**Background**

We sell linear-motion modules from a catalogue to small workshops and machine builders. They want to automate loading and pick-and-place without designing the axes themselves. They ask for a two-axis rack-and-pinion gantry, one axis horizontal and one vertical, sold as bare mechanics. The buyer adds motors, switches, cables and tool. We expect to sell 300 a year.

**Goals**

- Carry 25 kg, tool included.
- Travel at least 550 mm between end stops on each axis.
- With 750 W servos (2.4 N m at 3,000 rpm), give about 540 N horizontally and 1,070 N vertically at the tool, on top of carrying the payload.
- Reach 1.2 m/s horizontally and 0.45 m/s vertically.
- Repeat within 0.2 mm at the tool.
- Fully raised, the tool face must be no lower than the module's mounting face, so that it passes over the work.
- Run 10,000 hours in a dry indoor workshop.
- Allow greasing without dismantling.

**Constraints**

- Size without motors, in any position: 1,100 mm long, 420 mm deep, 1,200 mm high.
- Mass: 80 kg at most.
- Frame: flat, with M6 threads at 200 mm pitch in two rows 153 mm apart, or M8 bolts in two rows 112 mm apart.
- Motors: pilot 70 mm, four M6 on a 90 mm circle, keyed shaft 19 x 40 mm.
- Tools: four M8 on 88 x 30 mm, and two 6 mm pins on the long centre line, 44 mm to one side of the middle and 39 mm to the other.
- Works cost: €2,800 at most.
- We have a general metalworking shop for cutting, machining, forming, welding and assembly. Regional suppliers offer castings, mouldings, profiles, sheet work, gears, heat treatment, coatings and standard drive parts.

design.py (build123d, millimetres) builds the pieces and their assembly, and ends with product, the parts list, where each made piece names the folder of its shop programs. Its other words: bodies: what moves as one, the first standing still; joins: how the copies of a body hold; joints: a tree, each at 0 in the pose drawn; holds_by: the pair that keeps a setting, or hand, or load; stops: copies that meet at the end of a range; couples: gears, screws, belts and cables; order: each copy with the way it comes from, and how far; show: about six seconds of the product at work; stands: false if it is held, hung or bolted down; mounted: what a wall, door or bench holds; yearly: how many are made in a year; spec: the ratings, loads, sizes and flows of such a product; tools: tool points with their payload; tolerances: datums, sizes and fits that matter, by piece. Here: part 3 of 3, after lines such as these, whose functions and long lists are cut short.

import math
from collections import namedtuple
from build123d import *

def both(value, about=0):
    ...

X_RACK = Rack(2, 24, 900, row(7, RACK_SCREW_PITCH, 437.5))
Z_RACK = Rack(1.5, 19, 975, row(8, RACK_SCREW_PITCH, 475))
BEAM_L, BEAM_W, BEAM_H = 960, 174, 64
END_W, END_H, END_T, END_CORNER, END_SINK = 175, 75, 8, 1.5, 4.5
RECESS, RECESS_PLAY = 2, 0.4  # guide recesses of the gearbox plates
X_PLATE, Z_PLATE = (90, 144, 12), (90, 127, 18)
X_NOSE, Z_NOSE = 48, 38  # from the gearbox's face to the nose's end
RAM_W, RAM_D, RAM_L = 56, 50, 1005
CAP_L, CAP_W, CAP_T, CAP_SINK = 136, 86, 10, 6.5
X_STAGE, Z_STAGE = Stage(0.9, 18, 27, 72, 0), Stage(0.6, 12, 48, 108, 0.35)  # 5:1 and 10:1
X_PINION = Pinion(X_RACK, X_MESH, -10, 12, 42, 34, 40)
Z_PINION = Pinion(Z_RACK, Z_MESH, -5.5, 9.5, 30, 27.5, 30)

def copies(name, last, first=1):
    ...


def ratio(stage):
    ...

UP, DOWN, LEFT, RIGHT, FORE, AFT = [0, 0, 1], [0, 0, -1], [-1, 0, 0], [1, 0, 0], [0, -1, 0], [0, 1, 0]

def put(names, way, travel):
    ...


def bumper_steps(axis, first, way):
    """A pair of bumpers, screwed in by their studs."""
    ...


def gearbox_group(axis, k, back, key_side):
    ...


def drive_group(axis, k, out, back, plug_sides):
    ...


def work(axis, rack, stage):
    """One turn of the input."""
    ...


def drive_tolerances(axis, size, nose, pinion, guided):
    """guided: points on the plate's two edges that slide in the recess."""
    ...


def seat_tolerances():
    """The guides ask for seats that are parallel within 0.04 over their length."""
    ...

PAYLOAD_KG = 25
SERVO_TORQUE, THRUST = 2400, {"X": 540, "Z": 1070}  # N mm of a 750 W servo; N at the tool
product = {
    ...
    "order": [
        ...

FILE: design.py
        {"group": "front", "steps": [{"put": ["Front plate-1"]}, put(copies("Front plate dowel", 2), DOWN, 20)]},
        {"group": "housing", "steps": [
            {"put": ["Base plate-1"]},
            put(copies("Base dowel", 2), DOWN, 20),
            put(["@front"], UP, 30),
            put(copies("Foot screw", 9, 7), DOWN, 35),
            put(copies("Gusset", 2), UP, 310),
            put(copies("Foot screw", 6), DOWN, 35),
            put(copies("Gusset screw", 6), AFT, 30)]},
        put(["@housing"], UP, 30),
        put(copies("Base screw, thread lock", 9), UP, 40),
        {"group": "slide", "steps": [
            {"put": ["Ram-1"]},
            put(copies("Z nut strip", 2), UP, RAM_L),
            put(["Z rail-1"], LEFT, 20),
            put(copies("Z rail screw", 16), LEFT, 30),
            put(["Z rail-2"], RIGHT, 20),
            put(copies("Z rail screw", 32, 17), RIGHT, 30),
            put(["Block stop screw, thread lock-1"], LEFT, 20),
            put(["Block stop screw, thread lock-2"], RIGHT, 20),
            put(copies("Z block", 6), UP, 520),
            put(["Z rack-1"], FORE, 20),
            put(copies("Z rack screw", 8), FORE, 35),
            put(["Z rack dowel-1"], FORE, 35),
            put(["Top plate-1"], UP, 20),  # on now, so that the ram hangs on its bumpers once it is in the housing
            put(copies("Ram end screw, thread lock", 4), UP, 30),
            *bumper_steps("Z", 1, DOWN),
            put(["Side plate-1"], LEFT, 20),
            put(copies("Z block screw", 12), LEFT, 25),
            put(["Side plate-2"], RIGHT, 20),
            put(copies("Z block screw", 24, 13), RIGHT, 25)]},
        put(["@slide"], UP, 820),
        put(copies("Front plate screw, thread lock", 10), FORE, 30),  # the left row first, with its plate against the groove's flank
        put(copies("Foot screw", 13, 10), DOWN, 35),
        {"group": "rear", "steps": [{"put": ["Rear plate-1"]}, put(["Rear plate dowel-1"], DOWN, 20)]},
        {"put": ["@rear"], "path": [[0, 0, 15], [0, 30, 0]]},
        put(copies("Rear plate screw", 10), AFT, 30),
        put(copies("Foot screw", 15, 14), DOWN, 35),
        put(copies("Z grease nipple", 6), AFT, 80),
        put(copies("Tool plate dowel", 2), DOWN, 20),
        put(["Tool plate-1"], DOWN, 20),
        put(copies("Ram end screw, thread lock", 8, 5), DOWN, 30),
        put(["Bumper block-1"], LEFT, 45),
        put(copies("Bumper block screw", 2), LEFT, 50),
        put(["Bumper block-2"], RIGHT, 45),
        put(copies("Bumper block screw", 4, 3), RIGHT, 50),
        *bumper_steps("Z", 3, UP),
        put(["End plate-1"], LEFT, 20),
        put(copies("End plate screw, thread lock", 4), LEFT, 25),
        *bumper_steps("X", 1, RIGHT),
        put(["End plate-2"], RIGHT, 20),
        put(copies("End plate screw, thread lock", 8, 5), RIGHT, 25),
        *bumper_steps("X", 3, LEFT),
        gearbox_group("X", 1, DOWN, AFT),
        drive_group("X", 1, UP, DOWN, (FORE, AFT)),
        {"put": ["@X drive"], "path": [[0, -5, 0], [0, 0, 100]]},  # lowered clear of the rack, then slid into mesh
        put(copies("Slot washer", 4), UP, 20),
        put(copies("Plate washer", 4), UP, 20),
        put(copies("X plate screw", 4), UP, 40),
        put(["X adjuster bar-1"], UP, 20),
        put(copies("X bar screw", 2), UP, 30),
        put(copies("X push screw, thread lock", 2), FORE, 35),
        gearbox_group("Z", 2, AFT, RIGHT),
        drive_group("Z", 2, FORE, AFT, (LEFT, RIGHT)),
        {"put": ["@Z drive"], "path": [[4, 0, 0], [0, -260, 0]]},
        put(copies("Slot washer", 8, 5), FORE, 20),
        put(copies("Plate washer", 8, 5), FORE, 20),
        put(copies("Z plate screw", 4), FORE, 40),
        put(["Z adjuster bar-1"], FORE, 30),
        put(copies("Z bar screw", 2), FORE, 40),
        put(copies("Z push screw, thread lock", 2), RIGHT, 35),
    ],
    "show": [{"move": {"X": -310, "Z": 220}, "seconds": 1}, {"move": {"Z": 0}, "seconds": 0.7}, {"move": {"Z": 420}, "seconds": 1.1}, {"move": {"X": 280}, "seconds": 1},
             {"move": {"Z": 0}, "seconds": 1.1}, {"move": {"X": 140, "Z": 150}, "seconds": 0.6}, {"move": {"X": 0, "Z": 0}, "seconds": 0.6}],
    "stands": False,
    "mounted": ["Beam-1"],
    "tolerances": {
        **seat_tolerances(),
        **drive_tolerances("X", X_PLATE, X_NOSE, X_PINION, [(x, 0, RECESS) for x in both(X_PLATE[0] / 2)]),
        **drive_tolerances("Z", Z_PLATE, Z_NOSE, Z_PINION, [(0, y, RECESS) for y in both(Z_PLATE[1] / 2)]),
    },
    "spec": {
        "grams": 60000,
        "size": [BEAM_L + 2 * END_T, None, RAM_L + 2 * CAP_T],
        "mates": [["X motor adapter-1", "PCD 90"], ["Z motor adapter-1", "PCD 90"], ["Tool plate-1", "M8"]],
        "work": [work("X", X_RACK, X_STAGE), work("Z", Z_RACK, Z_STAGE)],
        "loads": [{"on": "Tool plate-1", "newtons": 10 * PAYLOAD_KG, "way": DOWN},
                  *[{"joint": f"{axis} pinion", "newton_metres": SERVO_TORQUE * ratio(stage) / 1000} for axis, stage in (("X", X_STAGE), ("Z", Z_STAGE))]],
    },
}
